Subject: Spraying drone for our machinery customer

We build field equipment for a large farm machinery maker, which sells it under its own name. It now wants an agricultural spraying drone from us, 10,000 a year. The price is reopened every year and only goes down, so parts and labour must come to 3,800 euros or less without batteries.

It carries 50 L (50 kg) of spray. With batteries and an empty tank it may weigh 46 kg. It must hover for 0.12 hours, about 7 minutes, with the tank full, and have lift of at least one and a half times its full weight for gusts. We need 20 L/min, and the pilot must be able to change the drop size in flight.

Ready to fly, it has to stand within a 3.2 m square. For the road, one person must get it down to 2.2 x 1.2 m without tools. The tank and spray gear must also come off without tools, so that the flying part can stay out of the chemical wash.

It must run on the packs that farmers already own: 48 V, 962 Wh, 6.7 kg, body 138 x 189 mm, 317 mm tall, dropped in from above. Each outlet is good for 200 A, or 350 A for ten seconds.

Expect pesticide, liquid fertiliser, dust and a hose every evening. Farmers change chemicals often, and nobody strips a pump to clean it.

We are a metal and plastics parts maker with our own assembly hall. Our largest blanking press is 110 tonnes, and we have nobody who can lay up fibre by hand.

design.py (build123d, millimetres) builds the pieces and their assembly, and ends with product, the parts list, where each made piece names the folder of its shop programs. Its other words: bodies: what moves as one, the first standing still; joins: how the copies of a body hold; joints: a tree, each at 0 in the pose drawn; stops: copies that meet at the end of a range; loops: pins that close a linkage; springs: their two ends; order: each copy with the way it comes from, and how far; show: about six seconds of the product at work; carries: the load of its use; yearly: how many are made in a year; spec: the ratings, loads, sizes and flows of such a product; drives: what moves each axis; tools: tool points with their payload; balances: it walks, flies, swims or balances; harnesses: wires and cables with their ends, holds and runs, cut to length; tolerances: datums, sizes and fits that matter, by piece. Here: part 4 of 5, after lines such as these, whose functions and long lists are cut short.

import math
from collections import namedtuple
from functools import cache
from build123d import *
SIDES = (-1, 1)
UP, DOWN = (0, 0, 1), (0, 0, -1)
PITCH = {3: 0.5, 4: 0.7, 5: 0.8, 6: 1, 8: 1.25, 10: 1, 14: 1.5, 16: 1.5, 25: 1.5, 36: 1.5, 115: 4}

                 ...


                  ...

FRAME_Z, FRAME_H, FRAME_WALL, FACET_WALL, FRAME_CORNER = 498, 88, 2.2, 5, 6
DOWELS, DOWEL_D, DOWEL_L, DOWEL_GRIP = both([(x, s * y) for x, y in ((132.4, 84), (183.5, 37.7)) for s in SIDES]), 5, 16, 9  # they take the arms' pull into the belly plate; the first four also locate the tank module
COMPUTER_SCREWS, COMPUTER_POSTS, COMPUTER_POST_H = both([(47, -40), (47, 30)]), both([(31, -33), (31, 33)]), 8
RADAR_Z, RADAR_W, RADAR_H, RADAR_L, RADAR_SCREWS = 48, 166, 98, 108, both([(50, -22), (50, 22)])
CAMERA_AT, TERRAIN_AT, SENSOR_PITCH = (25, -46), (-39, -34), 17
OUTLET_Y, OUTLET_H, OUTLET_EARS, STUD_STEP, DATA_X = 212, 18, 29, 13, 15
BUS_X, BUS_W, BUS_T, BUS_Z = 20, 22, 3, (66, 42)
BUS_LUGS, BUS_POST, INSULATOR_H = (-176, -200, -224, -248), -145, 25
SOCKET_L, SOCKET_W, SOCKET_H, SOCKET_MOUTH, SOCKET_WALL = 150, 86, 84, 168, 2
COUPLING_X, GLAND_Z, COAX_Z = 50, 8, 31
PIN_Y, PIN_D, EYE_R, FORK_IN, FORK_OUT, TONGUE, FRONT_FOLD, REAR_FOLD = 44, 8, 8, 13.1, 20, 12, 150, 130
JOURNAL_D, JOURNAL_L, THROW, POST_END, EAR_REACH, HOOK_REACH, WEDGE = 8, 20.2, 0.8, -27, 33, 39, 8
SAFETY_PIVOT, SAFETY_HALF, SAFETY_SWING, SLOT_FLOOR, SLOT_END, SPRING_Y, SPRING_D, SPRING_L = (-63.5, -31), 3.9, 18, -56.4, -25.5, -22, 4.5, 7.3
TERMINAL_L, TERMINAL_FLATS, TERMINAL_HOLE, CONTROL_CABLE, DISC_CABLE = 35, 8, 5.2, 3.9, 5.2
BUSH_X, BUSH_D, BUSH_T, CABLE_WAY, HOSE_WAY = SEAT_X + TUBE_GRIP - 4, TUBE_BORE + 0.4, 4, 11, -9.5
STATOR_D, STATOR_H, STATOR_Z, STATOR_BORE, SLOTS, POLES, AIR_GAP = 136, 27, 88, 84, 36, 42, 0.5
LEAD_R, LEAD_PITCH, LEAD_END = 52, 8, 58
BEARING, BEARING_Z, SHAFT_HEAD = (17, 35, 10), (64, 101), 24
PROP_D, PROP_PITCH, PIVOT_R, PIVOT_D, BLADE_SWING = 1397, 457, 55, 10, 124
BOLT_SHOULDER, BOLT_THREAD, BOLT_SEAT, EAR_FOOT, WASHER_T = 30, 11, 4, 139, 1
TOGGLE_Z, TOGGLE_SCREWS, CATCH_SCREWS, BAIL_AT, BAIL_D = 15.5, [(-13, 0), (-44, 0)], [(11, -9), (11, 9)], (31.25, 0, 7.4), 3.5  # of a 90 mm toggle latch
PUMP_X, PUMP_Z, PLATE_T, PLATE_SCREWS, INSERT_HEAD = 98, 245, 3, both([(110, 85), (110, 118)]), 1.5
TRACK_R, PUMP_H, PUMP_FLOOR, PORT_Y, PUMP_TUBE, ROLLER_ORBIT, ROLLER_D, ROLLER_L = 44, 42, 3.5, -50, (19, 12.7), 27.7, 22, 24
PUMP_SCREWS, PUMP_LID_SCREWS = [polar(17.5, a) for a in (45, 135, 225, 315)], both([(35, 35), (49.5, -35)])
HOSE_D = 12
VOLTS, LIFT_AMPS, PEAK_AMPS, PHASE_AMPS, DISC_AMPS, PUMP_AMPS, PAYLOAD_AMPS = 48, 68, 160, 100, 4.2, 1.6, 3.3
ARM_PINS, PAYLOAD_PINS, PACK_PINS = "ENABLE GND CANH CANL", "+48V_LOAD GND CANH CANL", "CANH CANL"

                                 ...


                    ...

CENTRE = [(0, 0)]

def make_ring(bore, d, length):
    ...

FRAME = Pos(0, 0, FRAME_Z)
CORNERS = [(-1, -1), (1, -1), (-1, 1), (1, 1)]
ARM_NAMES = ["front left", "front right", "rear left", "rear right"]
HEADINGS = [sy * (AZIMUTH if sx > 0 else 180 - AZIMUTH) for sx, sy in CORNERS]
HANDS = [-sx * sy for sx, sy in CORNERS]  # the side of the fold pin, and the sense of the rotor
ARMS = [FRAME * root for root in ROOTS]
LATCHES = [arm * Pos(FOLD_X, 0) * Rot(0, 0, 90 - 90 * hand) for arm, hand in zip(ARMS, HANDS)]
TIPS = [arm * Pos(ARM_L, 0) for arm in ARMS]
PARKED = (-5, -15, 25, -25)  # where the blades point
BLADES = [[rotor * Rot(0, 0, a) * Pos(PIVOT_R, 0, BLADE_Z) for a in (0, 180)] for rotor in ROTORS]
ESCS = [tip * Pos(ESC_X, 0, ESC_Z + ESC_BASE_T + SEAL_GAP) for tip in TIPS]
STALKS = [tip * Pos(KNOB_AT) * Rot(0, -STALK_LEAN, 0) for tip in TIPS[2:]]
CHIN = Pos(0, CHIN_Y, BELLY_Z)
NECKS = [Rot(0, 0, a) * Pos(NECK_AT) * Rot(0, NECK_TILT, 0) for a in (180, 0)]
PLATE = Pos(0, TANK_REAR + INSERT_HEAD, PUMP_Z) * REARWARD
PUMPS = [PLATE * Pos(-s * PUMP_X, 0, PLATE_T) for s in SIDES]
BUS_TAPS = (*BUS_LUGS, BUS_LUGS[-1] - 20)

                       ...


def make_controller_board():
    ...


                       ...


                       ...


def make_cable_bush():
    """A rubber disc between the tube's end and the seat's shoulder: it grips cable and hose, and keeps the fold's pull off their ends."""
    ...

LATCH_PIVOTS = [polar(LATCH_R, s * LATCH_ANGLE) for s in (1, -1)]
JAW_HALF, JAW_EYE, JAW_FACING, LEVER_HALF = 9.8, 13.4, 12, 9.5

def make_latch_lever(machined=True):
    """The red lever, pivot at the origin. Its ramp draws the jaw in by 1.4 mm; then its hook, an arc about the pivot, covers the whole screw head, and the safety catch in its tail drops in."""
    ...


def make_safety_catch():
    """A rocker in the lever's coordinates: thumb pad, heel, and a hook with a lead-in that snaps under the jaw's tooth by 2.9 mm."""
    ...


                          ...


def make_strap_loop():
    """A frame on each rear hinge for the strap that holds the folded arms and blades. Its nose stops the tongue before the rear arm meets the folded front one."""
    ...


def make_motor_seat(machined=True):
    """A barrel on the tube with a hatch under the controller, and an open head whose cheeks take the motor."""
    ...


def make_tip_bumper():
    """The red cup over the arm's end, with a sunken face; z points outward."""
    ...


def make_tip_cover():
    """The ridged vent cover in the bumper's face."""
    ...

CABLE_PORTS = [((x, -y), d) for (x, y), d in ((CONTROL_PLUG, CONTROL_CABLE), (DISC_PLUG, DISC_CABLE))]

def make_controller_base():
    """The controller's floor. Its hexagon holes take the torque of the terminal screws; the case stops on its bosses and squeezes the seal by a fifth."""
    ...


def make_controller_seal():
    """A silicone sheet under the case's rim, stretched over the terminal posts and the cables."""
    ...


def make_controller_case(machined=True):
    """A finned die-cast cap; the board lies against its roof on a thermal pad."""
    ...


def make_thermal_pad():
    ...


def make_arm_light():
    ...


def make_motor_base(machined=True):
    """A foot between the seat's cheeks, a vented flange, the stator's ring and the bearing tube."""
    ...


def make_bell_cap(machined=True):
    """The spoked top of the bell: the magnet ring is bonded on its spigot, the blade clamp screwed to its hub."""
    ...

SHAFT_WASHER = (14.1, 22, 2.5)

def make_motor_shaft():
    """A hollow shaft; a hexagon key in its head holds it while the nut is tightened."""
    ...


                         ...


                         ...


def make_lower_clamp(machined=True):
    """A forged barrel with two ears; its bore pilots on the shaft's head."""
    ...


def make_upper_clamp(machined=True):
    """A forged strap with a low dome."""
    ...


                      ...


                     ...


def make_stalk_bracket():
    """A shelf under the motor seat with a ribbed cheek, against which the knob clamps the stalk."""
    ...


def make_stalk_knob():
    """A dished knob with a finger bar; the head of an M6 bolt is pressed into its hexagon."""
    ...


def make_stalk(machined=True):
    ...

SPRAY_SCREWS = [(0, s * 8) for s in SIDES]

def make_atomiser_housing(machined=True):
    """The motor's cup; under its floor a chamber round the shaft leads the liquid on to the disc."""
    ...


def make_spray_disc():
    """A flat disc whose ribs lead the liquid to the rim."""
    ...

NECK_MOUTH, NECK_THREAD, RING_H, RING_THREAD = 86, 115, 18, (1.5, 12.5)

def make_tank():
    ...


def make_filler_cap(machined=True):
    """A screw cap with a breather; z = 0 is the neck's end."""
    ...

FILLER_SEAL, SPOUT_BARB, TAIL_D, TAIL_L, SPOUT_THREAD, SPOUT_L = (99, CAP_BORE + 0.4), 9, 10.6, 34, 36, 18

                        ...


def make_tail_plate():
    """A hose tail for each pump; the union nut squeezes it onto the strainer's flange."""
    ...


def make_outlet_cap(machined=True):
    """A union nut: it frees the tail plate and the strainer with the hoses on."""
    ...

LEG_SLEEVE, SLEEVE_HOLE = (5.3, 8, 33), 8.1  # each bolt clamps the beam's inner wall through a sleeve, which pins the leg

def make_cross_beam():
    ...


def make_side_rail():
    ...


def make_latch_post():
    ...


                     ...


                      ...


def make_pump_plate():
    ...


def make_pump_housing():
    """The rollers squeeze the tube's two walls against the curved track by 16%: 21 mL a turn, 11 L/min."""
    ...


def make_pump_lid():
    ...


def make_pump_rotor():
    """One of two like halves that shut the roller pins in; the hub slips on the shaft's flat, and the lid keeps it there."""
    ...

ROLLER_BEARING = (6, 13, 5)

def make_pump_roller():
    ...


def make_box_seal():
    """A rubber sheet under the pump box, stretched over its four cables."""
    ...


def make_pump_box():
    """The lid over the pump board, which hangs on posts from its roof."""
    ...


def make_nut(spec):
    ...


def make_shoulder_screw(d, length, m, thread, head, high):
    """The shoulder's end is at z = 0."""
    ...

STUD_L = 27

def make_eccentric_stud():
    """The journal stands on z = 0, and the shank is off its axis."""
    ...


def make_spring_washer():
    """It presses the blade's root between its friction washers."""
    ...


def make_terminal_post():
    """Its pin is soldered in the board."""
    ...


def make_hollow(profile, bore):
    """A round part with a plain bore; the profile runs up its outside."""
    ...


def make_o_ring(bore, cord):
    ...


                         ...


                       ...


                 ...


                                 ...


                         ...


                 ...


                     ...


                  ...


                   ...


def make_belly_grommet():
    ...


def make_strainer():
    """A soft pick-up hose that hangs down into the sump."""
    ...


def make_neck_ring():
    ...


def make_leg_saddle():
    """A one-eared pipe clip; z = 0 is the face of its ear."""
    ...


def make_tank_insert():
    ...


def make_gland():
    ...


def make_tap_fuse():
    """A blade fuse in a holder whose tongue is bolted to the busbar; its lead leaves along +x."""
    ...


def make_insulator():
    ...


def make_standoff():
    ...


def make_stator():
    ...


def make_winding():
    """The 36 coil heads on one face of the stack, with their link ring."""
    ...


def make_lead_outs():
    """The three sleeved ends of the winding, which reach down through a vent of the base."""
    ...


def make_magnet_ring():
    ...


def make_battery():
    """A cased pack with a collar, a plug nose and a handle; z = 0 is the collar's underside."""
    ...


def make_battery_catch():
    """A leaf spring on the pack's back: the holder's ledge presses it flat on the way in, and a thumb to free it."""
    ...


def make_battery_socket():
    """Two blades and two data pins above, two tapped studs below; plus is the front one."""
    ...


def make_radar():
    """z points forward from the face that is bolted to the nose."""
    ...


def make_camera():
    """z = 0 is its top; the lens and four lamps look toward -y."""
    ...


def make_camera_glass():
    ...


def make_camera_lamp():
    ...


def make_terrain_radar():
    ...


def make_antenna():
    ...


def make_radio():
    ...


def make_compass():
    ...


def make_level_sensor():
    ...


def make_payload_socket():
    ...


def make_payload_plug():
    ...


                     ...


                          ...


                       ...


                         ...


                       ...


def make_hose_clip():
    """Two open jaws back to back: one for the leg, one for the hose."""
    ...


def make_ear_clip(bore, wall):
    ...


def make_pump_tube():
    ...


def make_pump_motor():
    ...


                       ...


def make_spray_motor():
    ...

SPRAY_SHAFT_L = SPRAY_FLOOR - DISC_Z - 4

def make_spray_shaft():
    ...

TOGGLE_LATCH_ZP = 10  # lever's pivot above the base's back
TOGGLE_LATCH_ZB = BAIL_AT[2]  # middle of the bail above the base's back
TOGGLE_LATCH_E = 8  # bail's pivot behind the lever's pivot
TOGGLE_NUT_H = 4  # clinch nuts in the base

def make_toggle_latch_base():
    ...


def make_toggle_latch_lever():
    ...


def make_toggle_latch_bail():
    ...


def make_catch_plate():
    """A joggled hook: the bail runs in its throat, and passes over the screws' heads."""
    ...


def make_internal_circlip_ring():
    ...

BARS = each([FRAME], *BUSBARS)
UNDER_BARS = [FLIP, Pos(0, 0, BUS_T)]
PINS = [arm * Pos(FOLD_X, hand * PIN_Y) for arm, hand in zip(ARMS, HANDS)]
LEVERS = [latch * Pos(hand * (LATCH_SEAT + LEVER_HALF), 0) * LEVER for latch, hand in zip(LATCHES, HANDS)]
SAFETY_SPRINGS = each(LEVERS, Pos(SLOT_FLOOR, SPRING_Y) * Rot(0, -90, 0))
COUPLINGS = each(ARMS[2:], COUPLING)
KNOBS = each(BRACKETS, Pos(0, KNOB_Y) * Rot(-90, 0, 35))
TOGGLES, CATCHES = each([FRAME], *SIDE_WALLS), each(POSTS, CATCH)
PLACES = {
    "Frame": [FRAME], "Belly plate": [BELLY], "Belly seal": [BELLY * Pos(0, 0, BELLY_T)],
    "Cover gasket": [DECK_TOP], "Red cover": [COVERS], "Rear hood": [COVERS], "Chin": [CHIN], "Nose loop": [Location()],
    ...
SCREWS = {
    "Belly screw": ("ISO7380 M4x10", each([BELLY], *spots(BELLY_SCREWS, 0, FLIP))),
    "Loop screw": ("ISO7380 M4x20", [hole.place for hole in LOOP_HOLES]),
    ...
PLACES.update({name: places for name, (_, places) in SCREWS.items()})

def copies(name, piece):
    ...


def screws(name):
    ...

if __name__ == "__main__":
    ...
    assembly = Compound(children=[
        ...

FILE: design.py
        *copies("Latch lever", make_latch_lever()),  # Latch lever
        *copies("Safety catch", make_safety_catch()),  # Safety catch
        *copies("Safety spring", make_safety_spring()),  # Safety spring
        *copies("Strap loop", make_strap_loop()),  # Strap loop
        *copies("Cable bush", make_cable_bush()),  # Cable bush
        *copies("Motor seat", make_motor_seat()),  # Motor seat
        *copies("Tip bumper", make_tip_bumper()),  # Tip bumper
        *copies("Tip cover", make_tip_cover()),  # Tip cover
        *copies("Controller base", make_controller_base()),  # Controller base
        *copies("Controller seal", make_controller_seal()),  # Controller seal
        *copies("Controller case", make_controller_case()),  # Controller case
        *copies("Controller board", make_controller_board()),  # Controller board
        *copies("Thermal pad", make_thermal_pad()),  # Thermal pad
        *copies("Arm light", make_arm_light()),  # Arm light
        *copies("Motor base", make_motor_base()),  # Motor base
        *copies("Bell cap", make_bell_cap()),  # Bell cap

        *copies("Motor shaft", make_motor_shaft()),  # Motor shaft
        *copies("Inner spacer", make_inner_spacer()),  # Inner spacer
        *copies("Outer spacer", make_outer_spacer()),  # Outer spacer
        *copies("Lower clamp", make_lower_clamp()),  # Lower clamp
        *copies("Upper clamp", make_upper_clamp()),  # Upper clamp
        *copies("Blade ccw", make_blade_ccw()),  # Blade ccw
        *copies("Blade cw", make_blade_cw()),  # Blade cw
        *copies("Stalk bracket", make_stalk_bracket()),  # Stalk bracket
        *copies("Stalk knob", make_stalk_knob()),  # Stalk knob
        *copies("Stalk", make_stalk()),  # Stalk
        *copies("Atomiser housing", make_atomiser_housing()),  # Atomiser housing
        *copies("Spray disc", make_spray_disc()),  # Spray disc
        *copies("Tank", make_tank()),  # Tank
        *copies("Filler cap", make_filler_cap()),  # Filler cap
        *copies("Filler seal", make_filler_seal()),  # Filler seal
        *copies("Outlet cap", make_outlet_cap()),  # Outlet cap
        *copies("Tail plate", make_tail_plate()),  # Tail plate
        *copies("Cross beam", make_cross_beam()),  # Cross beam
        *copies("Side rail", make_side_rail()),  # Side rail
        *copies("Latch post", make_latch_post()),  # Latch post
        *copies("Left leg", make_left_leg()),  # Left leg
        *copies("Right leg", make_right_leg()),  # Right leg
        *copies("Pump plate", make_pump_plate()),  # Pump plate
        *copies("Pump housing", make_pump_housing()),  # Pump housing
        *copies("Pump lid", make_pump_lid()),  # Pump lid
        *copies("Pump rotor", make_pump_rotor()),  # Pump rotor
        *copies("Pump roller", make_pump_roller()),  # Pump roller
        *copies("Pump box", make_pump_box()),  # Pump box
        *copies("Box seal", make_box_seal()),  # Box seal
        *copies("Pump board", make_pump_board()),  # Pump board
        *copies("Inner tube", make_inner_tube()),  # Inner tube
        *copies("Outer tube", make_outer_tube()),  # Outer tube
        *copies("Fold pin", make_shoulder_screw(PIN_D, 2 * FORK_OUT, 6, 11, 13, 5.5)),  # Fold pin
        *copies("Fold nut", make_nut("ISO7040 M6")),  # Fold nut
        *copies("Fold bush", make_bush()),  # Fold bush
        *copies("Latch pivot", make_eccentric_stud()),  # Latch pivot
        *copies("Lever O-ring", make_o_ring(JOURNAL_D, 1.5)),  # Lever O-ring
        *copies("Pivot nut", make_nut("ISO7040 M6")),  # Pivot nut
        *copies("Safety pin", make_pin(3, 18)),  # Safety pin
        *copies("Terminal post", make_terminal_post()),  # Terminal post
        *copies("Blank plug", make_blank_plug()),  # Blank plug
        *copies("Stator", make_stator()),  # Stator
        *copies("Winding", make_winding()),  # Winding
        *copies("Lead outs", make_lead_outs()),  # Lead outs
        *copies("Magnet ring", make_magnet_ring()),  # Magnet ring
        *copies("Bearing outer ring", make_ring(23.2, *BEARING[1:])),  # Bearing outer ring
        *copies("Bearing inner ring", make_ring(BEARING[0], 22.8, BEARING[2])),  # Bearing inner ring
        *copies("Circlip", make_internal_circlip_ring()),  # Circlip
        *copies("Shaft washer", make_ring(*SHAFT_WASHER)),  # Shaft washer
        *copies("Shaft nut", make_nut("ISO10511 M14x1.5")),  # Shaft nut
        *copies("Blade bolt", make_shoulder_screw(PIVOT_D, BOLT_SHOULDER, 8, BOLT_THREAD, 18, 4)),  # Blade bolt
        *copies("Blade nut", make_nut("thin M8")),  # Blade nut
        *copies("Blade washer", make_ring(10.2, 30, WASHER_T)),  # Blade washer
        *copies("Spring washer", make_spring_washer()),  # Spring washer
        *copies("Battery", make_battery()),  # Battery
        *copies("Battery catch", make_battery_catch()),  # Battery catch
        *copies("Battery socket", make_battery_socket()),  # Battery socket
        *copies("Insulator", make_insulator()),  # Insulator
        *copies("Tap fuse", make_tap_fuse()),  # Tap fuse
        *copies("Cable gland", make_gland()),  # Cable gland
        *copies("Lug nut", make_hollow([(3.2, -0.9), (3.2, 0), (4.35, 0), (4.35, 2)], 5)),  # Lug nut
        *copies("Standoff", make_standoff()),  # Standoff
        *copies("Deck grommet", make_grommet(FRAME_WALL, 6, 8)),  # Deck grommet
        *copies("Dowel", make_pin(DOWEL_D, DOWEL_L)),  # Dowel
        *copies("Vent", make_vent()),  # Vent
        *copies("Belly grommet", make_belly_grommet()),  # Belly grommet
        *copies("Coax grommet", make_coax_grommet()),  # Coax grommet
        *copies("Radar", make_radar()),  # Radar
        *copies("Camera", make_camera()),  # Camera
        *copies("Camera glass", make_camera_glass()),  # Camera glass
        *copies("Camera lamp", make_camera_lamp()),  # Camera lamp
        *copies("Terrain radar", make_terrain_radar()),  # Terrain radar
        *copies("Antenna", make_antenna()),  # Antenna
        *copies("Radio", make_radio()),  # Radio
        *copies("Compass", make_compass()),  # Compass
        *copies("Level sensor", make_level_sensor()),  # Level sensor
        *copies("Payload socket", make_payload_socket()),  # Payload socket
        *copies("Payload plug", make_payload_plug()),  # Payload plug
        *copies("Payload nut", make_nut("ISO4035 M16x1.5")),  # Payload nut
        *copies("Hose coupling", make_coupling()),  # Hose coupling
        *copies("Coupling nut", make_nut("ISO4035 M16x1.5")),  # Coupling nut
        *copies("Coupling plug", make_coupling_plug()),  # Coupling plug
        *copies("Hose clip", make_hose_clip()),  # Hose clip
        *copies("Stalk insert", make_hollow([(3.5, -10), (3.5, 0)], 6)),  # Stalk insert
        *copies("Housing insert", make_hollow([(2, -4), (2, 0)], 3)),  # Housing insert
        *copies("Feed elbow", make_feed_elbow()),  # Feed elbow
        *copies("Spray motor", make_spray_motor()),  # Spray motor
        *copies("Spray motor shaft", make_spray_shaft()),  # Spray motor shaft
        *copies("Tank insert", make_tank_insert()),  # Tank insert
        *copies("Neck ring", make_neck_ring()),  # Neck ring
        *copies("Leg saddle", make_leg_saddle()),  # Leg saddle
        *copies("Breather", make_breather()),  # Breather
        *copies("Spout", make_spout()),  # Spout
        *copies("Strainer", make_strainer()),  # Strainer
        *copies("Buffer", make_buffer()),  # Buffer
        *copies("Leg sleeve", make_ring(*LEG_SLEEVE)),  # Leg sleeve
        *copies("Tail clip", make_ear_clip(TAIL_D, 2)),  # Tail clip
        *copies("Tube clip", make_ear_clip(PUMP_TUBE[0], 0.6)),  # Tube clip
        *copies("Toggle base", make_toggle_latch_base()),  # Toggle base
        *copies("Toggle lever", make_toggle_latch_lever()),  # Toggle lever
        *copies("Toggle bail", make_toggle_latch_bail()),  # Toggle bail
        *copies("Catch plate", make_catch_plate()),  # Catch plate
        *copies("Catch nut", make_nut("ISO10511 M4")),  # Catch nut
        *copies("Pump motor", make_pump_motor()),  # Pump motor
        *copies("Pump motor shaft", make_pump_shaft()),  # Pump motor shaft
        *copies("Pump tube", make_pump_tube()),  # Pump tube
        *copies("Inlet tail", make_inlet_tail()),  # Inlet tail
        *copies("Outlet elbow", make_outlet_elbow()),  # Outlet elbow
        *copies("Roller pin", make_pin(6, 30)),  # Roller pin
        *copies("Roller bearing", make_ring(*ROLLER_BEARING)),  # Roller bearing
        *screws("Belly screw"),  # Belly screw
        *screws("Loop screw"),  # Loop screw
        *screws("Cover screw"),  # Cover screw
        *screws("Handle screw"),  # Handle screw
        *screws("Case screw"),  # Case screw
        *screws("Board screw"),  # Board screw
        *screws("Computer screw"),  # Computer screw
        *screws("Radar screw"),  # Radar screw
        *screws("Chin screw"),  # Chin screw
        *screws("Sensor screw"),  # Sensor screw
        *screws("Holder screw"),  # Holder screw
        *screws("Battery socket screw"),  # Battery socket screw
        *screws("Stud screw"),  # Stud screw
        *screws("Insulator screw"),  # Insulator screw
        *screws("Lug screw"),  # Lug screw
        *screws("Catch screw"),  # Catch screw
        *screws("Socket bolt"),  # Socket bolt
        *screws("Antenna screw"),  # Antenna screw
        *screws("Strap screw"),  # Strap screw
        *screws("Latch screw"),  # Latch screw
        *screws("Key screw"),  # Key screw
        *screws("Socket key"),  # Socket key
        *screws("Hinge key"),  # Hinge key
        *screws("Terminal screw"),  # Terminal screw
        *screws("Motor bolt"),  # Motor bolt
        *screws("Bumper screw"),  # Bumper screw
        *screws("Controller screw"),  # Controller screw
        *screws("Controller board screw"),  # Controller board screw
        *screws("Light screw"),  # Light screw
        *screws("Hub screw"),  # Hub screw
        *screws("Bracket screw"),  # Bracket screw
        *screws("Knob bolt"),  # Knob bolt
        *screws("Stalk screw"),  # Stalk screw
        *screws("Spray motor screw"),  # Spray motor screw
        *screws("Disc screw"),  # Disc screw
        *screws("Leg bolt"),  # Leg bolt
        *screws("Flank screw"),  # Flank screw
        *screws("Pad screw"),  # Pad screw
        *screws("Saddle screw"),  # Saddle screw
        *screws("Toggle screw"),  # Toggle screw
        *screws("Post screw"),  # Post screw
        *screws("Tank screw"),  # Tank screw
        *screws("Plate screw"),  # Plate screw
        *screws("Level screw"),  # Level screw
        *screws("Pump screw"),  # Pump screw
        *screws("Pump lid screw"),  # Pump lid screw
        *screws("Pump board screw"),  # Pump board screw
        *screws("Pump box screw"),  # Pump box screw
    ])


# ---------------------------------------------------------------- pieces

def thread(m, a, b, male=False, pitch=None):
    return {"male": male, "d": m, "pitch": pitch or PITCH[m], "from": a, "to": b}


def tap_list(points, m, z0, z1):
    return [thread(m, (*p, z0), (*p, z1)) for p in points]


def made(material, finish, *names, **more):
    return {name: {"folder": name.lower().replace(" ", "_"), "material": material, "finish": finish, **more} for name in names}


def unit(name, material, finish, grams, **more):
    return {"bought": name, "material": material, "finish": finish, "grams": grams, **more}


BLACK, NYLON, RED, MILKY = "#26282b paint", "#222326 plastic", "#d8302a plastic", "#ecebd6 plastic"
LIFT_MOTOR = "frameless outrunner motor set 136 x 27, 36 slots, 42 poles, 78 KV, 48 V, 4 kW"
PUMP_MOTOR = "sealed brushless planetary gear motor 42 mm, 8:1, with driver, 48 V 75 W, 525 rpm, 1.1 N m"
SPRAY_MOTOR = "sealed brushless motor 32 x 46 with driver, 48 V 200 W, 16000 rpm"
PACK = "lithium battery pack 13S 48 V 20 Ah 962 Wh, with protection board, thermistor, fuse, output switch and isolated CAN"
CAMERA_UNIT = "sealed pilot camera with four lamps, 12 V 8 W"
TOGGLE = "toggle latch 90 x 30, wire bail, two M4 clinch nuts, zinc steel, 1000 N"
PIECES = {
    **made("aluminium A380", BLACK, "Frame", "Computer case", "Arm socket", "Inner hinge", "Outer hinge", "Hoop jaw", "Motor seat", "Controller case", "Motor base", "Bell cap"),
    **made("aluminium 6061-T6", "black anodised", "Lower clamp", "Upper clamp", "Belly plate"),
    **made("aluminium 6061-T6", "aluminium", "Inner spacer", "Outer spacer"),
    **made("aluminium 6063-T6", "black anodised", "Cross beam", "Side rail", "Latch post"),
    **made("aluminium 6061-T6", BLACK, "Left leg", "Right leg"),
    **made("aluminium 6061-T6", "#c0281e paint", "Nose loop"),
    **made("aluminium 5052-H32", "black anodised", "Pump plate"),
    **made("copper", "tin", "Busbar"),
    **made("stainless steel 420", "stainless steel", "Motor shaft"),
    **made("PA6-GF30", NYLON, "Handle", "Battery holder", "Strap loop", "Socket pad", "Controller base", "Stalk bracket", "Stalk knob", "Stalk", "Atomiser housing", "Pump housing", "Pump rotor", "Pump box"),
    **made("PA6-GF30", NYLON, "Blade ccw", "Blade cw"),
    **made("aluminium A380", "#d8302a paint", "Latch lever"),
    **made("PA6-GF30", RED, "Safety catch"),
    **made("stainless steel 304", "stainless steel", "Safety spring"),
    **made("PA6", RED, "Tip bumper"),
    **made("PC", "#c9524c plastic", "Tip cover"),
    **made("ASA", RED, "Red cover"),
    **made("ASA", NYLON, "Rear hood", "Chin"),
    **made("PC", "clear", "Arm light"),
    **made("copolyester", "clear", "Pump lid"),
    **made("acetal (POM)", NYLON, "Spray disc", "Pump roller"),
    **made("HDPE", MILKY, "Tank"),
    **made("PP", "#8f8d7e plastic", "Filler cap"),
    **made("PP", NYLON, "Outlet cap", "Tail plate"),
    **made("foam", "black rubber", "Cover gasket", "Belly seal"),  # closed-cell EPDM
    **made("rubber EPDM", "black rubber", "Cable bush", "Filler seal", "Box seal"),
    **made("silicone", "grey rubber", "Thermal pad"),
    **made("silicone", "black rubber", "Controller seal"),
    **made("FR4", "green", "Controller board", "Hub board", "Computer board", "Pump board"),
    **{name: {"bought": spec + " with locking patch" * spec.startswith("ISO") * (name != "Knob bolt"), "finish": "stainless steel"} for name, (spec, _) in SCREWS.items()},
    **{name: {"bought": spec} for name, spec in {
        "Fold nut": "ISO7040 M6", "Shaft nut": "ISO10511 M14x1.5", "Catch nut": "ISO10511 M4", "Pivot nut": "ISO7040 M6", "Payload nut": "ISO4035 M16x1.5", "Coupling nut": "ISO4035 M16x1.5",
        "Lever O-ring": "ORING 8x1.5", "Bearing outer ring": "BEARING 6003", "Bearing inner ring": "BEARING 6003", "Roller bearing": "BEARING 686",
        "Roller pin": "ISO2338 6x30", "Safety pin": "ISO2338 3x18", "Dowel": "ISO2338 5x16", "Stalk insert": "INSERT M6x10", "Housing insert": "INSERT M3x4", "Lug nut": "CLINCH M5"}.items()},
    "Inner tube": unit("carbon fibre tube 50 x 46 x 220, cross-drilled at both ends", "carbon fibre", "#2b2d31 paint", 103),
    "Outer tube": unit("carbon fibre tube 50 x 46 x 280, cross-drilled at both ends", "carbon fibre", "#2b2d31 paint", 131),
    "Fold pin": unit("shoulder screw 8 x 40, M6, ISO 7379, stainless", "stainless steel", "stainless steel", 27, threads=[thread(6, (0, 0, 0), (0, 0, -11), True)]),
    "Latch pivot": unit("eccentric adjusting stud 8 x 20, throw 0.8, M6 shank, hexagon socket, stainless", "stainless steel", "stainless steel", 16,
                        threads=[thread(6, (THROW, 0, 12 - STUD_L), (THROW, 0, -STUD_L), True)]),
    "Blade bolt": unit("low-head shoulder screw 10 x 30, M8, 12.9, zinc flake", "alloy steel 12.9", "zinc steel", 30, threads=[thread(8, (0, 0, 0), (0, 0, -BOLT_THREAD), True)]),
    "Blade nut": unit("thin nylon-insert lock nut M8 x 6.4, zinc steel", "zinc steel", "zinc steel", 4, threads=tap_list(CENTRE, 8, 0, 6.4)),
    "Spring washer": unit("curved spring washer 10.5 x 20 x 0.5, 2 high when free", "stainless spring steel", "stainless steel", 0.9, flexible=True),
    "Shaft washer": unit("hardened spacer washer 14 x 22 x 2.5", "spring steel", "zinc steel", 4.4),
    "Terminal post": unit("solder-in hexagon power post 8 x 35, M5, tinned brass, 160 A", "brass", "tin", 15, threads=tap_list(CENTRE, 5, TERMINAL_L, TERMINAL_L - 10)),
    "Blank plug": unit("blanking plug for a 5 mm hole", "nylon", NYLON, 0.2),
    "Fold bush": unit("flanged plain bush 8 x 10 x 10, flange 13, plastic", "filled pa6 with solid lubricant", "dark grey plastic", 0.6),
    "Blade washer": unit("acetal friction washer 10 x 30 x 1", "acetal", "white plastic", 0.9),
    "Stator": unit(LIFT_MOTOR, "laminated silicon steel", "steel", 960),
    "Winding": unit(LIFT_MOTOR, "copper, varnished", "copper", 130),
    "Lead outs": unit(LIFT_MOTOR, "copper in sleeving", NYLON, 9),
    "Magnet ring": unit(LIFT_MOTOR, "steel ring with neodymium magnets", "#1d1f23 paint", 430),
    "Circlip": unit("bore circlip DIN 472 35 x 1.5, groove 37 x 1.6", "spring steel", "blackened spring steel", 3.3, flexible=True),
    "Battery": unit(PACK, "PC-ABS case", "#33363b plastic", 6690), "Battery catch": unit(PACK, "stainless spring steel", "stainless steel", 10, flexible=True),
    "Battery socket": unit("two-pole blade battery socket 60 V 200 A, 350 A for 10 s, two data pins with leads, M6 studs", "PBT with plated copper", NYLON, 95,
                           threads=[thread(6, (0, s * STUD_STEP, z - FRAME_H), (0, s * STUD_STEP, z - FRAME_H + 12)) for s, z in zip(SIDES, BUS_Z)]),
    "Insulator": unit("busbar stand-off insulator 25 mm, M4 stud and M5 insert", "polyester", "brown plastic", 10,
                      threads=[thread(4, (0, 0, 0), (0, 0, 7), True), thread(5, (0, 0, -INSULATOR_H), (0, 0, 9 - INSULATOR_H))]),
    "Standoff": unit("vibration damper 7.5 x 8, 30 Shore A, M3 stud and insert", "silicone on steel", "black rubber", 1.2,
                     threads=[thread(3, (0, 0, 0), (0, 0, -6), True), *tap_list(CENTRE, 3, COMPUTER_POST_H, COMPUTER_POST_H - 4)]),
    "Cable gland": unit("cable gland M25 x 1.5, seal with two 6.5 mm holes and one of 4", "nylon", NYLON, 14, threads=[thread(25, (0, 0, 0), (0, 0, -5), True)]),
    "Tap fuse": unit("bolt-on fuse holder M5 with blade fuse 58 V 7.5 A and lead", "nylon and tinned copper", NYLON, 9),
    "Deck grommet": unit("rubber grommet 12 x 8 for a 2.2 mm wall", "rubber", "black rubber", 1, flexible=True),
    "Belly grommet": unit("split sealing grommet 20, three 3.9 mm cables, for a 1.5 mm wall", "rubber", "black rubber", 2, flexible=True),
    "Coax grommet": unit("sealing grommet 6 x 1.4 for a 5 mm wall", "rubber", "black rubber", 0.3, flexible=True),
    "Vent": unit("push-in membrane vent 12 mm", "silicone", "black rubber", 1),
    "Radar": unit("sealed 4D imaging radar, 1.5 to 80 m, 12 V 12 W", "plastic radome on aluminium", "#303438 plastic", 480, threads=tap_list(RADAR_SCREWS, 4, 0, 10)),
    "Camera": unit(CAMERA_UNIT, "plastic", NYLON, 105, threads=tap_list(both([(SENSOR_PITCH, 0)]), 3, 0, -8)),
    "Camera glass": unit(CAMERA_UNIT, "glass", "#5a4526 plastic", 2),
    "Camera lamp": unit(CAMERA_UNIT, "PC", "#d9c46a plastic", 0.2),
    "Terrain radar": unit("sealed terrain radar, 12 V 3 W", "plastic", "#303438 plastic", 65, threads=tap_list(both([(SENSOR_PITCH, 0)]), 3, 0, -8)),
    "Antenna": unit("RTK helix antenna 29 x 50, flange mount, with coax lead", "plastic", "#303438 plastic", 25),
    "Radio": unit("4G and 2.4 GHz radio module with built-in aerials, 12 V 5 W", "plastic", "dark grey plastic", 90),
    "Compass": unit("potted CAN compass, 12 V 0.5 W", "potted plastic", NYLON, 9),
    "Level sensor": unit("radar level sensor, reads 0 to 0.5 m through a plastic wall, 5 V", "potted plastic", NYLON, 25),
    "Neck ring": unit("spin-weld tank neck M115 x 4", "HDPE", MILKY, 30, threads=[thread(NECK_THREAD, (0, 0, RING_THREAD[1]), (0, 0, RING_THREAD[0]), True)]),
    "Leg saddle": unit("one-eared pipe clip 30 x 16, M6", "steel", BLACK, 11),
    "Payload socket": unit("M12 power panel socket, 4 poles, 63 V 12 A, M16 thread", "nickel-plated brass", "nickel", 18,
                           threads=[thread(16, (0, 0, 0), (0, 0, -14), True), thread(12, (0, 0, 12), (0, 0, 3), pitch=1)]),
    "Payload plug": unit("M12 power plug, angled, 4 poles, 63 V 12 A", "PUR and brass", NYLON, 20, threads=[thread(12, (0, 0, 12), (0, 0, 4), True, 1)]),
    "Hose coupling": unit("bulkhead elbow quick coupling M16, 12 mm hose", "acetal", NYLON, 12, threads=[thread(16, (0, 0, SOCKET_WALL), (0, 0, -16), True)]),
    "Coupling plug": unit("elbow plug for quick coupling, 12 mm hose", "acetal", RED, 7),
    "Hose clip": unit("twin snap clip for 30 mm tube and 12 mm hose", "acetal", NYLON, 3, flexible=True),
    "Feed elbow": unit("elbow hose fitting M10 x 1, 12 mm hose", "acetal", NYLON, 6, threads=[thread(10, (0, 0, 0), (0, 0, -8), True)]),
    "Inlet tail": unit("pump tube fitting 12.7, straight, 12 mm hose", "PP", NYLON, 4),
    "Outlet elbow": unit("pump tube fitting 12.7, elbow, 12 mm hose", "PP", NYLON, 7),
    "Spray motor": unit(SPRAY_MOTOR, "aluminium and steel", "black anodised", 140, threads=tap_list(SPRAY_SCREWS, 3, 0, 7)),
    "Spray motor shaft": unit(SPRAY_MOTOR, "stainless steel", "stainless steel", 6, threads=tap_list(CENTRE, 3, SPRAY_SHAFT_L, SPRAY_SHAFT_L - 8)),
    "Pump motor": unit(PUMP_MOTOR, "aluminium and steel", "black anodised", 380, threads=tap_list(PUMP_SCREWS, 4, 0, -9)),
    "Pump motor shaft": unit(PUMP_MOTOR, "stainless steel", "stainless steel", 20),
    "Pump tube": unit("peristaltic pump tube 12.7 x 19", "TPE rubber", "#e6dcb4 plastic", 36, tube=PUMP_TUBE[0]),
    "Tank insert": unit("closed-end sealing rivet nut M6, flat head, stainless", "stainless steel", "stainless steel", 5, threads=tap_list(CENTRE, 6, INSERT_HEAD, -12.5)),
    "Breather": unit("push-in duckbill air valve 8 mm, opens at 5 mbar", "rubber EPDM", "grey rubber", 0.5),
    "Spout": unit("spin-weld tank spout M36 x 1.5", "HDPE", MILKY, 10, threads=[thread(SPOUT_THREAD, (0, 0, -3), (0, 0, 3 - SPOUT_L), True)]),
    "Strainer": unit("pick-up hose 18 x 15 with sealing flange and 50 mesh foot strainer", "rubber EPDM", "black rubber", 22, flexible=True),
    "Leg sleeve": unit("spacer sleeve 8 x 5.3 x 33, aluminium", "aluminium", "aluminium", 2.5),
    "Tube clip": unit("stepless ear clip for 19 mm tube, 6 wide, stainless", "stainless steel", "stainless steel", 2.2, flexible=True),
    "Tail clip": unit("stepless ear clip for 14 mm hose, 6 wide, stainless", "stainless steel", "stainless steel", 1.7),
    "Buffer": unit("rubber buffer 25 x 35, one M6 stud", "rubber", "black rubber", 22, threads=[thread(6, (0, 0, 0), (0, 0, -7), True)]),
    "Toggle base": unit(TOGGLE, "zinc steel", "zinc steel", 16.2, threads=tap_list(TOGGLE_SCREWS, 4, 0, TOGGLE_NUT_H)),
    "Toggle lever": unit(TOGGLE, "zinc steel", "zinc steel", 22.3), "Toggle bail": unit(TOGGLE, "zinc steel", "zinc steel", 9.1),
    "Catch plate": unit("joggled hook keeper 30 x 19 x 2 for a 3.5 wire bail, zinc steel, 1500 N", "zinc steel", "zinc steel", 10)}


# ---------------------------------------------------------------- bodies, joints and joins

def every(*names):
    return [f"{name}-{n + 1}" for name in names for n in range(len(PLACES[name]))]


def share(k, count, *names):
    """The copies that belong to the k-th of so many like groups."""
    return [copy for name in names for n, copy in enumerate(every(name)) if n * count // len(PLACES[name]) == k]


def place_of(copy):
    name, _, n = copy.rpartition("-")
    return PLACES[name][int(n) - 1]


def hinge(name, on, place, axis=UP, **more):
    return {"name": name, "type": "hinge", "on": on, "moves": name, "at": point(place), "axis": way(place, *axis), **more}


def joined(many, few, how):
    return [[copy, host, how] for k, host in enumerate(every(few)) for copy in share(k, len(PLACES[few]), many)]


BLADE_COPIES = [share(k // 2, 2, "Blade ccw" if hand > 0 else "Blade cw") for k, hand in enumerate(HANDS)]
LEVER_OPEN, JAW_OPEN, JAW_SWING, TOGGLE_OPEN, CAP_TURNS = 127, 60, 217, 130, 3
BLADE_FOLD, STOWED = 88, [(aim - hand * (parked - heading)) % 360 for aim, hand, parked, heading in zip((60, 60, 130, 130), HANDS, PARKED, HEADINGS)]
PROPELLERS_STOWED = {f"{corner} {word}": angle for corner, turn in zip(ARM_NAMES, STOWED) for word, angle in (("rotor", turn), ("blade A", BLADE_FOLD), ("blade B", -BLADE_FOLD))}
BODIES, JOINTS, STOPS, DRIVES, SPRINGS, LOOPS = {"airframe": ["Frame-1"]}, [], [], [], [], []
for k, (corner, hand) in enumerate(zip(ARM_NAMES, HANDS)):
    n, (arm, rotor, jaw, lever, safety) = k + 1, (f"{corner} {word}" for word in ("arm", "rotor", "jaw", "lever", "safety"))
    fold, stop = (FRONT_FOLD, f"Inner hinge-{n}") if k < 2 else (REAR_FOLD, f"Strap loop-{n - 2}")
    BODIES[lever], BODIES[safety], BODIES[jaw] = share(k, 4, "Latch lever", "Safety pin", "Safety spring"), [f"Safety catch-{n}"], share(k, 4, "Hoop jaw", "Latch screw")
    BODIES[arm] = share(k, 4, "Outer hinge", "Fold bush", "Outer tube", "Cable bush", "Motor seat", "Key screw", "Tip bumper", "Tip cover", "Bumper screw", "Controller base", "Controller case",
                        "Controller board", "Thermal pad", "Controller screw", "Controller board screw", "Arm light", "Light screw", "Motor base", "Motor bolt", "Stator", "Winding", "Lead outs",
                        "Bearing outer ring", "Outer spacer", "Circlip", "Controller seal", "Terminal post", "Terminal screw") + [f"Hinge key-{2 * n}"] + every("Blank plug")[k:n]
    BODIES[rotor] = share(k, 4, "Bell cap", "Magnet ring", "Motor shaft", "Shaft nut", "Bearing inner ring", "Inner spacer", "Lower clamp", "Upper clamp", "Hub screw",
                          "Shaft washer", "Blade bolt", "Blade nut", "Blade washer", "Spring washer")
    JOINTS += [hinge(lever, "airframe", LATCHES[k] * Pos(0, *LATCH_PIVOTS[0]), (-1, 0, 0), range=[0, LEVER_OPEN], after={safety: SAFETY_SWING},
                     holds_by=[f"Lever O-ring-{n}", f"Latch lever-{n}"]),
               hinge(safety, lever, LEVERS[k] * Pos(SAFETY_PIVOT), DOWN, range=[0, SAFETY_SWING]),
               hinge(jaw, "airframe", LATCHES[k] * Pos(0, *LATCH_PIVOTS[1]), (1, 0, 0), range=[0, JAW_SWING], after={lever: LEVER_OPEN}, holds_by=[f"Latch lever-{n}", f"Latch screw-{n}"]),
               hinge(arm, "airframe", PINS[k], (0, 0, hand), range=[0, fold], after={**PROPELLERS_STOWED, lever: LEVER_OPEN, jaw: JAW_OPEN},
                     holds_by=[f"Hoop jaw-{n}", f"Outer hinge-{n}"]),
               hinge(rotor, arm, TIPS[k] * Pos(0, 0, STATOR_Z), (0, 0, hand))]
    STOPS += [{"joint": arm, "at": at, "between": [f"Outer hinge-{n}", other]} for at, other in ((0, f"Inner hinge-{n}"), (fold, stop))]
    STOPS += [{"joint": safety, "at": at, "between": share(k, 4, "Safety catch", "Latch lever")} for at in (0, SAFETY_SWING)]
    SPRINGS.append({"copy": f"Safety spring-{n}", "from": [lever, point(SAFETY_SPRINGS[k])], "to": [safety, point(SAFETY_SPRINGS[k], 0, 0, SPRING_L)]})
    DRIVES.append({"joint": rotor, "by": [f"Stator-{n}", f"Magnet ring-{n}"], "rated": 18, "peak": 28, "speed": 2300 * 6})
    for letter, copy, place, washer in zip("AB", BLADE_COPIES[k], BLADES[k], share(k, 4, "Blade washer")[::2]):
        BODIES[f"{corner} blade {letter}"] = [copy]
        JOINTS.append(hinge(f"{corner} blade {letter}", rotor, place, (0, 0, hand), range=[-BLADE_SWING, BLADE_SWING], holds_by=[washer, copy]))
for k, side in enumerate(("left", "right")):
    BODIES[f"rear {side} arm"] += share(k, 2, "Stalk bracket", "Bracket screw", "Stalk knob", "Knob bolt", "Stalk", "Stalk insert", "Stalk screw", "Atomiser housing", "Feed elbow",
                                        "Housing insert", "Spray motor", "Spray motor screw") + [f"Hose clip-{k + 3}"]
    BODIES[f"{side} disc"] = share(k, 2, "Spray motor shaft", "Spray disc", "Disc screw")
    BODIES[f"{side} pump"] = share(k, 2, "Pump motor shaft", "Pump rotor", "Pump roller", "Roller pin", "Roller bearing")  # each roller also spins on its bearings
    BODIES[f"{side} cap"] = share(k, 2, "Filler cap", "Filler seal", "Breather")
    JOINTS += [hinge(f"{side} disc", f"rear {side} arm", PLACES["Spray motor"][k]), hinge(f"{side} pump", "airframe", PUMPS[k], (0, 0, SIDES[k])),
               hinge(f"{side} cap", "airframe", NECKS[k], type="screw", pitch=PITCH[NECK_THREAD], range=[0, 360 * CAP_TURNS], comes_out=True, holds_by=share(k, 2, "Filler seal", "Neck ring")),
               hinge(f"{side} toggle", "airframe", TOGGLES[k] * Pos(0, 0, TOGGLE_LATCH_ZP), (0, 1, 0), range=[0, TOGGLE_OPEN], holds_by=share(k, 2, "Toggle bail", "Catch plate")),
               hinge(f"{side} bail", f"{side} toggle", TOGGLES[k] * Pos(-TOGGLE_LATCH_E, 0, TOGGLE_LATCH_ZB), (0, -1, 0))]
    BODIES[f"{side} toggle"], BODIES[f"{side} bail"] = share(k, 2, "Toggle lever"), share(k, 2, "Toggle bail")
    LOOPS.append({"between": ["airframe", f"{side} bail"], "type": "slot", "at": point(TOGGLES[k], *BAIL_AT), "axis": way(TOGGLES[k], 0, 1, 0),
                  "along": way(TOGGLES[k], 1, 0, 0)})  # bail and hook spring 0.5 mm as the lever passes its centre, then the bail drops 10 mm out of the hook; the module's lowering is no joint
    DRIVES += [{"joint": f"{side} disc", "by": share(k, 2, "Spray motor", "Spray motor shaft"), "rated": 0.11, "peak": 0.25, "speed": 16000 * 6},
               {"joint": f"{side} pump", "by": share(k, 2, "Pump motor", "Pump motor shaft"), "rated": 1.1, "peak": 2.4, "speed": 525 * 6}]

JOINS = [join for pair in [
    ("Inner tube", "Arm socket", "glue"), ("Inner hinge", "Inner tube", "glue"), ("Outer tube", "Outer hinge", "glue"), ("Motor seat", "Outer tube", "glue"),
    ("Fold bush", "Outer hinge", "press"), ("Stator", "Motor base", "glue"), ("Magnet ring", "Bell cap", "glue"),
    ("Bearing outer ring", "Motor base", "press"),  # a push fit, which the circlip shuts in
    ("Thermal pad", "Controller case", "glue"), ("Terminal post", "Controller board", "solder"), ("Belly grommet", "Belly plate", "snap"), ("Safety pin", "Latch lever", "press"),
    ("Arm light", "Controller case", "glue"),  # bedded in silicone sealant
    ("Vent", "Belly plate", "snap"),
    ("Battery catch", "Battery holder", "snap"), ("Dowel", "Frame", "press"), ("Compass", "Chin", "glue"), ("Neck ring", "Tank", "weld"),
    ("Coupling plug", "Hose coupling", "press"),  # a thumb latch in the coupling holds the plug
    ("Stalk insert", "Stalk", "press"), ("Knob bolt", "Stalk knob", "press"), ("Tank insert", "Tank", "crimp"), ("Spout", "Tank", "weld"), ("Filler seal", "Filler cap", "press"),
    ("Lug nut", "Busbar", "press"), ("Housing insert", "Atomiser housing", "press"),
    ("Tube clip", "Pump tube", "crimp"), ("Tail clip", "Tail plate", "crimp"), ("Breather", "Filler cap", "snap"), ("Cable bush", "Motor seat", "press"),
    ("Roller bearing", "Pump roller", "press"), ("Inlet tail", "Pump tube", "press"), ("Outlet elbow", "Pump tube", "press")] for join in joined(*pair)]
JOINS += [[clip, host, "clamp"] for clip, host in zip(every("Hose clip"), every("Left leg", "Right leg", "Stalk"))]
JOINS += [[plug, seal, "snap"] for plug, seal in zip(every("Blank plug"), every("Controller seal"))]
JOINS += [[pin, half, "press"] for k in (0, 1) for pin in share(k, 2, "Roller pin") for half in share(k, 2, "Pump rotor")]


# ---------------------------------------------------------------- order of assembly

def put(names, own=UP, travel=60, frame=None):
    """Steps for these copies, each coming from that way in its own coordinates or the frame's; those that come alike share a step."""
    steps = {}
    for copy in every(names) if isinstance(names, str) else names:
        steps.setdefault(tuple(round(v, 5) + 0 for v in way(frame or place_of(copy), *own)), []).append(copy)
    return [{"put": some, "from": source, "travel": travel} for source, some in steps.items()]


def group(name, steps, source, travel=120):
    return [{"group": name, "steps": steps}, {"put": ["@" + name], "from": source, "travel": travel}]


def path(copy, frame, *moves):
    return {"put": [copy], "path": [way(frame, *move) for move in moves]}


OUT = (1, 0, 0)


def socket_steps(k):
    own = lambda name: share(k % 2, 2, name)
    fittings = [*put(own("Antenna")), *put(own("Antenna screw"))] if k < 2 else [path(own("Hose coupling")[0], COUPLINGS[k - 2], (0, 0, 22), (-100, 0, 0)), *put(own("Coupling nut"))]
    return [*group(f"{ARM_NAMES[k]} socket", [*put(share(k, 4, "Arm socket")), *fittings], way(ARMS[k], *OUT)), *put(share(k, 4, "Socket bolt"), travel=25)]


def arm_steps(k):
    own, corner, up, out = lambda *names: share(k, 4, *names), ARM_NAMES[k], way(ARMS[k], *UP), way(ARMS[k], *OUT)
    bearings, keys, (lever_pin, jaw_pin) = own("Bearing outer ring", "Bearing inner ring"), own("Hinge key"), own("Latch pivot")[::HANDS[k]]
    return [
        *put(own("Inner tube"), travel=80), *put(own("Socket key")), *put(own("Inner hinge"), OUT, 80), *put(keys[:1]),
        *group(f"{corner} outer arm", [*put(own("Outer hinge")), *put(own("Fold bush")), *put(own("Outer tube"), travel=80), *put(keys[1:]),
                                       *group(f"{corner} seat", [*put(own("Motor seat")), *put(own("Cable bush"), DOWN, 80)], out), *put(own("Key screw"))], out),
        *put(own("Fold pin"), travel=80), *put(own("Fold nut")),
        *group(f"{corner} hoop", [*put(own("Hoop jaw")), *put(own("Latch screw"))], way(LATCHES[k], 0, *polar(-1, JAW_FACING)), 60), *put([jaw_pin], travel=55),
        *group(f"{corner} latch", [*put(own("Latch lever")), *put(own("Safety spring")), *put(own("Safety catch"), (-1, 0, 0)), *put(own("Safety pin"))], out, 40),
        *put(own("Lever O-ring"), travel=20), *put([lever_pin], travel=55), *put(own("Pivot nut"), travel=15),
        *group(f"{corner} motor", [
            *put(own("Motor base")), *put(bearings[::2]), *put(own("Outer spacer")), *put(own("Inner spacer")), *put(bearings[1::2]), *put(own("Circlip")),
            *put(own("Stator", "Winding", "Lead outs"), frame=TIPS[k]),
            *group(f"{corner} bell", [*put(own("Bell cap")), *put(own("Magnet ring"), DOWN), *put(own("Motor shaft"), travel=100)], up), *put(own("Shaft washer")), *put(own("Shaft nut"))], up),
        *put(own("Motor bolt")),
        *group(f"{corner} controller", [
            *put(own("Controller case")), *put(own("Arm light")), *put(own("Light screw")), *put(own("Thermal pad"), DOWN),
            *group(f"{corner} bridge", [*put(own("Controller board")), *put(own("Terminal post"))], way(ARMS[k], *DOWN)), *put(own("Controller board screw")),
            *put(own("Controller seal"), DOWN), *put(every("Blank plug")[k:k + 1], DOWN), *put(own("Controller base"), DOWN), *put(own("Terminal screw"))], up),
        *put(own("Controller screw")), *put(own("Tip bumper")), *put(own("Tip cover")), *put(own("Bumper screw"))]


def propeller_steps(k):
    own = lambda name: share(k, 4, name)
    up = way(TIPS[k], *UP)
    return [*group(f"{ARM_NAMES[k]} propeller", [*put(own("Lower clamp")), *put(own("Spring washer")), *put(own("Blade washer")[::2]), *put(BLADE_COPIES[k]), *put(own("Blade washer")[1::2]),
                                                 *put(own("Upper clamp")), *put(own("Blade bolt")), *put(own("Blade nut"))], up), *put(own("Hub screw"))]


def atomiser_steps(k):
    own = lambda *names: share(k, 2, *names)
    return [*put(own("Socket pad")), *put(own("Pad screw")), *put(own("Strap loop")), *put(own("Strap screw")), *put(own("Stalk bracket"), DOWN), *put(own("Bracket screw")),
            *group(f"atomiser {k + 1}", [*put(own("Atomiser housing")), *put(own("Housing insert")), *put(own("Spray motor", "Spray motor shaft"), travel=80, frame=STALKS[k]),
                                         *put(own("Spray motor screw")), *put(own("Feed elbow")), *put(own("Spray disc"), DOWN), *put(own("Disc screw")), *put(own("Stalk")),
                                         *put(own("Stalk insert")), *put(own("Stalk screw")), *put([f"Hose clip-{k + 3}"], OUT, 40)], way(STALKS[k], *DOWN)),
            *group(f"knob {k + 1}", [*put(own("Stalk knob")), *put(own("Knob bolt"))], way(KNOBS[k], *UP))]


def pump_steps(k):
    own, back = lambda *names: share(k, 2, *names), way(PLATE, *UP)
    rollers = [step for n in range(3 * k, 3 * k + 3) for step in group(f"roller {n + 1}", [*put(share(n, 6, "Pump roller")), *put(share(n, 6, "Roller bearing"))], back)]
    return [*put(own("Pump motor", "Pump motor shaft"), DOWN), *put(own("Pump housing")), *put(own("Pump screw")),
            *group(f"pump rotor {k + 1}", [*put(own("Pump rotor")[:1]), *put(own("Roller pin")), *rollers, *put(own("Pump rotor")[1:], DOWN)], back),
            *group(f"pump tube {k + 1}", [*put(own("Pump tube")), *put(own("Tube clip")), *put(own("Inlet tail", "Outlet elbow"))], back),  # fed in behind the rollers as the rotor is turned
            *put(own("Pump lid")), *put(own("Pump lid screw"))]


def cap_steps(k):
    return group(f"cap {k + 1}", [*put(share(k, 2, "Filler cap")), *put(share(k, 2, "Filler seal"), DOWN), *put(share(k, 2, "Breather"))], way(NECKS[k], *UP), 60)


def rail_steps(k):
    own = lambda name: share(k, 2, name)
    catch = [step for name in ("Latch post", "Catch plate", "Catch screw", "Catch nut") for step in put(own(name), travel=15)]
    return group(f"rail {k + 1}", [*put(own("Side rail")), *group(f"catch {k + 1}", catch, (SIDES[k], 0, 0)), *put(own("Post screw"))], UP, 80)


PLATFORM_STEPS = [
    *put("Frame"), *put("Dowel"), *put("Flank screw"), *put("Deck grommet"), *put("Coax grommet"), *put("Battery socket", travel=70), *put("Battery socket screw"), *put("Insulator", DOWN, 110),
    *(step for k in (0, 1) for step in group(f"busbar {k + 1}", put(share(k, 2, "Busbar")) + put(share(k, 2, "Lug nut")), DOWN, 90)
      + put(share(k, 2, "Stud screw", "Insulator screw"), travel=90)),
    *put("Radar"), *put("Radar screw", travel=20), *put("Hub board", travel=110), *put("Board screw", travel=110),
    *put("Standoff"), *put("Computer board"), *put("Computer screw"), *put("Radio"), *put(every("Case screw")[4:]), *put("Payload socket"), *put("Payload nut", travel=20),
    *(step for k in (0, 1) for step in put(share(k, 2, "Toggle base", "Toggle lever", "Toggle bail"))), *put("Toggle screw", travel=20),
    *(step for k in range(4) for step in socket_steps(k)), *put("Cable gland", travel=15), *(step for k in range(4) for step in arm_steps(k)), *put("Tap fuse", travel=90), *put("Lug screw", travel=90),
    *group("belly", [*put("Chin"), *put(every("Camera", "Camera glass", "Camera lamp"), DOWN, frame=CHIN), *put("Terrain radar", DOWN), *put("Sensor screw"), *put("Compass"),
                     *put("Belly plate"), *put("Belly grommet"), *put("Chin screw"), *put("Vent", DOWN), *put("Belly seal")], DOWN),
    *put("Belly screw"), *put("Nose loop", DOWN), *put("Loop screw"),
    *put("Computer case"), *put(every("Case screw")[:4]), *put("Cover gasket"), *put("Red cover"), *put("Rear hood"), *put("Cover screw"),
    *put("Handle", frame=FRAME), *put("Handle screw", travel=110), *put("Battery holder", (0, 1, 0)), *put("Holder screw", travel=20)]
MODULE_STEPS = [
    *put("Tank"), *put(every("Tank insert")[:-2]), *put("Neck ring"), *put("Spout"), {"put": every("Strainer"), "in_place": "threaded"}, *put("Tail plate"), *put("Outlet cap"), *put("Tail clip", travel=20),
    *put("Level sensor"), *put("Level screw"), *cap_steps(0), *cap_steps(1),
    *group("pump unit", [*put("Pump plate"), *put("Box seal"), *pump_steps(0), *pump_steps(1)], (0, 1, 0)), *put("Plate screw"),
    *put("Cross beam"), *put("Tank screw"), *put("Left leg", (-1, 0, 0), 250), *put("Right leg", OUT, 250), *rail_steps(0), *rail_steps(1), *put("Leg sleeve"), *put("Leg bolt"),
    *group("pump box", [*put("Pump box"), *put("Pump board"), *put("Pump board screw")], (0, 1, 0)), *put("Pump box screw"),
    *put(every("Tank insert")[-2:]), *put("Leg saddle"), *put("Saddle screw"), *put("Buffer"), *put(every("Hose clip")[:2], OUT, 40)]
OPEN_TOGGLES = {copy: way(TOGGLES[k], 0, 0, 12) for k in (0, 1) for copy in share(k, 2, "Toggle lever", "Toggle bail")}

ORDER = [*PLATFORM_STEPS, {"group": "tank module", "steps": MODULE_STEPS}, {"put": ["@tank module"], "from": DOWN, "travel": 120, "aside": OPEN_TOGGLES},
         *put("Payload plug", travel=12), *put("Coupling plug", travel=15),
         *atomiser_steps(0), *atomiser_steps(1), *(step for k in range(4) for step in propeller_steps(k)), *put(every("Battery", "Battery catch"), travel=300)]


# ---------------------------------------------------------------- wiring and hoses
# 48 V: two packs in parallel, each with its own fuse, output switch and CAN lead, on two busbars; 272 A in a loaded hover, 640 A for seconds.
#   Each lift motor: busbars, 10 mm2 through the arm, controller board, 68 A; three 16 mm2 phases, 122 A for two thirds of the time, 100 A rms. All five end in ring lugs.
#   Each atomiser: a 5 A fuse on the rear controller board, four cores; 4.2 A.
#   Hub: a 7.5 A fuse at the busbar. Pumps: a 5 A fuse on the hub, the payload plug, a 2.5 A fuse each on the pump board; 1.6 A each.
# 12 V: one converter on the hub for the flight computer alone; another, 5 A, backs it up and feeds radars, camera, compass and radio through a fuse each, 2.4 A in all.
# 5 V: the pump board's converter, for the level sensor. 3.3 V is made on each board; it also feeds the antennas through their coax.
# Stop: the flight computer's ENABLE line holds each controller's break input off; a disarm order or a parted cable cuts the lift motors. Pumps and discs are stopped over CAN.

def socket(board, ref, **more):
    return {"board": board, "ref": ref, **more}


def end(copy, by, place, at=(0, 0, 0), out=UP, **more):
    return {"on": copy, "by": by, "at": point(place, *at), "out": way(place, *out), **more}


def hold(place, at, along, **more):
    return {"at": point(place, *at), "along": way(place, *along), **more}


def through(place, *points):
    return [point(place, *p) for p in points]


CORE_COLOURS = ["red", "black", "white", "blue", "orange", "violet", "brown"]


def cable(kind, a, b, pins, amps):
    """Pin to pin; the first two cores carry the supply."""
    return {"kind": kind, "from": a, "to": b, "cores": [[net, str(n), str(n), CORE_COLOURS[n - 1], amps if n < 3 else 0.05] for n, net in enumerate(pins.split(), 1)]}


def lead(name, after, a, b, run, size, pins=None, amps=0, holds=None):
    """A harness with two ends: twisted wires of an AWG size, a cable, or something ready-made."""
    harness = {"name": name, "after": after, "ends": {"a": a, "b": b}, "holds": holds or {}, "runs": [["a", *run, "b"]]}
    if not pins:
        return {**harness, "cables": [{**size, "from": "a", "to": "b"}]}
    sheathed = cable(size, "a", "b", pins, amps)
    if not size.startswith("AWG"):
        return {**harness, "cables": [sheathed]}
    return {**harness, "runs": [{"via": ["a", *run, "b"], "cover": "twisted"}],
            "wires": [[net, f"a.{n}", f"b.{n}", f"{size} {colour}", current] for net, n, _, colour, current in sheathed["cores"]]}


HEAVY, SIGNAL, HOSE, COAX = "10 mm2 silicone", "4x0.14 twisted pair cable", {"kind": "black water hose", "colour": "black", "d": HOSE_D}, {"kind": "coax", "d": 1.4}
FORE, AFT = (0, -1, 0), (0, 1, 0)
SLACK = [(100, 0, GLAND_Z), *((x, 12 * (-1) ** k, GLAND_Z) for k, x in enumerate(range(170, 620, 60)))]  # the slack for the fold lies in waves along the tubes


def lug_end(bar, tap, out):
    place = BARS[bar] * Pos(BUS_X, BUS_TAPS[tap]) * UNDER_BARS[bar]
    return {"on": share(bar, 2, "Lug screw")[tap], "by": "ring M5", "at": point(place), "out": out, "row": DOWN}


def post_end(k, post, heading):
    """A ring lug under a controller's terminal post."""
    return {"on": share(k, 4, "Terminal screw")[post], "by": "ring M5", "at": point(place_of(share(k, 4, "Terminal post")[post]), 0, 0, TERMINAL_L),
            "out": way(TIPS[k], *polar(1, heading)), "row": way(TIPS[k], *DOWN)}


def through_seal(k, port):
    return through(ESCS[k], *((*CABLE_PORTS[port][0], z) for z in (3, -6)))


def arm_harnesses(k):
    n, corner, arm, tip, (side, rear) = k + 1, ARM_NAMES[k].capitalize(), ARMS[k], TIPS[k], CORNERS[k]
    board, tap = f"Controller board-{n}", (2, 3, 0, 1)[k]
    to_hub = through(FRAME, (side * (38 - 6 * rear), -150, 55), (side * (62 - 8 * rear), -60, 76), (side * 95, rear * 10 - 10, 70))
    return [
        {"name": f"{corner} arm", "after": f"Motor bolt-{4 * n}",
         "ends": {"plus": lug_end(0, tap, (side, 0, 0)), "minus": lug_end(1, tap, (side, 0, 0)), "hub": socket("Hub board-1", f"J{n}", keyed="by length and a numbered sleeve"),
                  "feed": post_end(k, 0, 170), "return": post_end(k, 1, 190), "control": socket(board, "J3", fitted_in_place=True)},
         "holds": {"gland": hold(arm, (-20, 0, GLAND_Z), OUT, by=f"Cable gland-{n}"),
                   "bush": hold(tip, (BUSH_X + BUSH_T / 2, 0, CABLE_WAY), OUT, by=f"Cable bush-{n}", after=f"Controller screw-{4 * n}")},  # the leads are drawn back through it as the controller is lowered
         "runs": [["plus", 152 - 14 * side, "gland"], ["minus", 155 + 12 * side, "gland"], ["hub", 285 + 15 * rear, *to_hub, "gland"],
                  {"via": ["gland", 795, *through(arm, *SLACK), "bush"], "cover": "braid"},
                  ["bush", 24.5, "feed"], ["bush", 24.5, "return"], ["bush", 50, *through_seal(k, 0)[::-1], "control"]],
         "wires": [["+48V", "plus.1", "feed.1", f"{HEAVY} red", LIFT_AMPS], ["GND", "minus.1", "return.1", f"{HEAVY} black", LIFT_AMPS]],
         "cables": [cable(SIGNAL, "hub", "control", ARM_PINS.replace("GND", "GND>SIGNAL_GND"), 0.05)]},
        *({"name": f"{corner} phase {phase}", "after": f"Motor bolt-{4 * n}",
           "ends": {"post": post_end(k, post, 32 * lane), "motor": end(f"Lead outs-{n}", "lead", tip, (-LEAD_R, lane * LEAD_PITCH, LEAD_END), DOWN)},
           "runs": [["post", length, *through(tip, *[(-98, 13 * lane, 8)] * abs(lane), (-68, 9 * lane, 5), (-46, 9 * lane, 22)), "motor"]],
           "wires": [[phase, "post.1", "motor.1", f"16 mm2 silicone {colour}", PHASE_AMPS]]}
          for post, phase, lane, length, colour in ((2, "U", 1, 135, "yellow"), (3, "V", -1, 112, "blue"), (4, "W", 0, 83, "black")))]
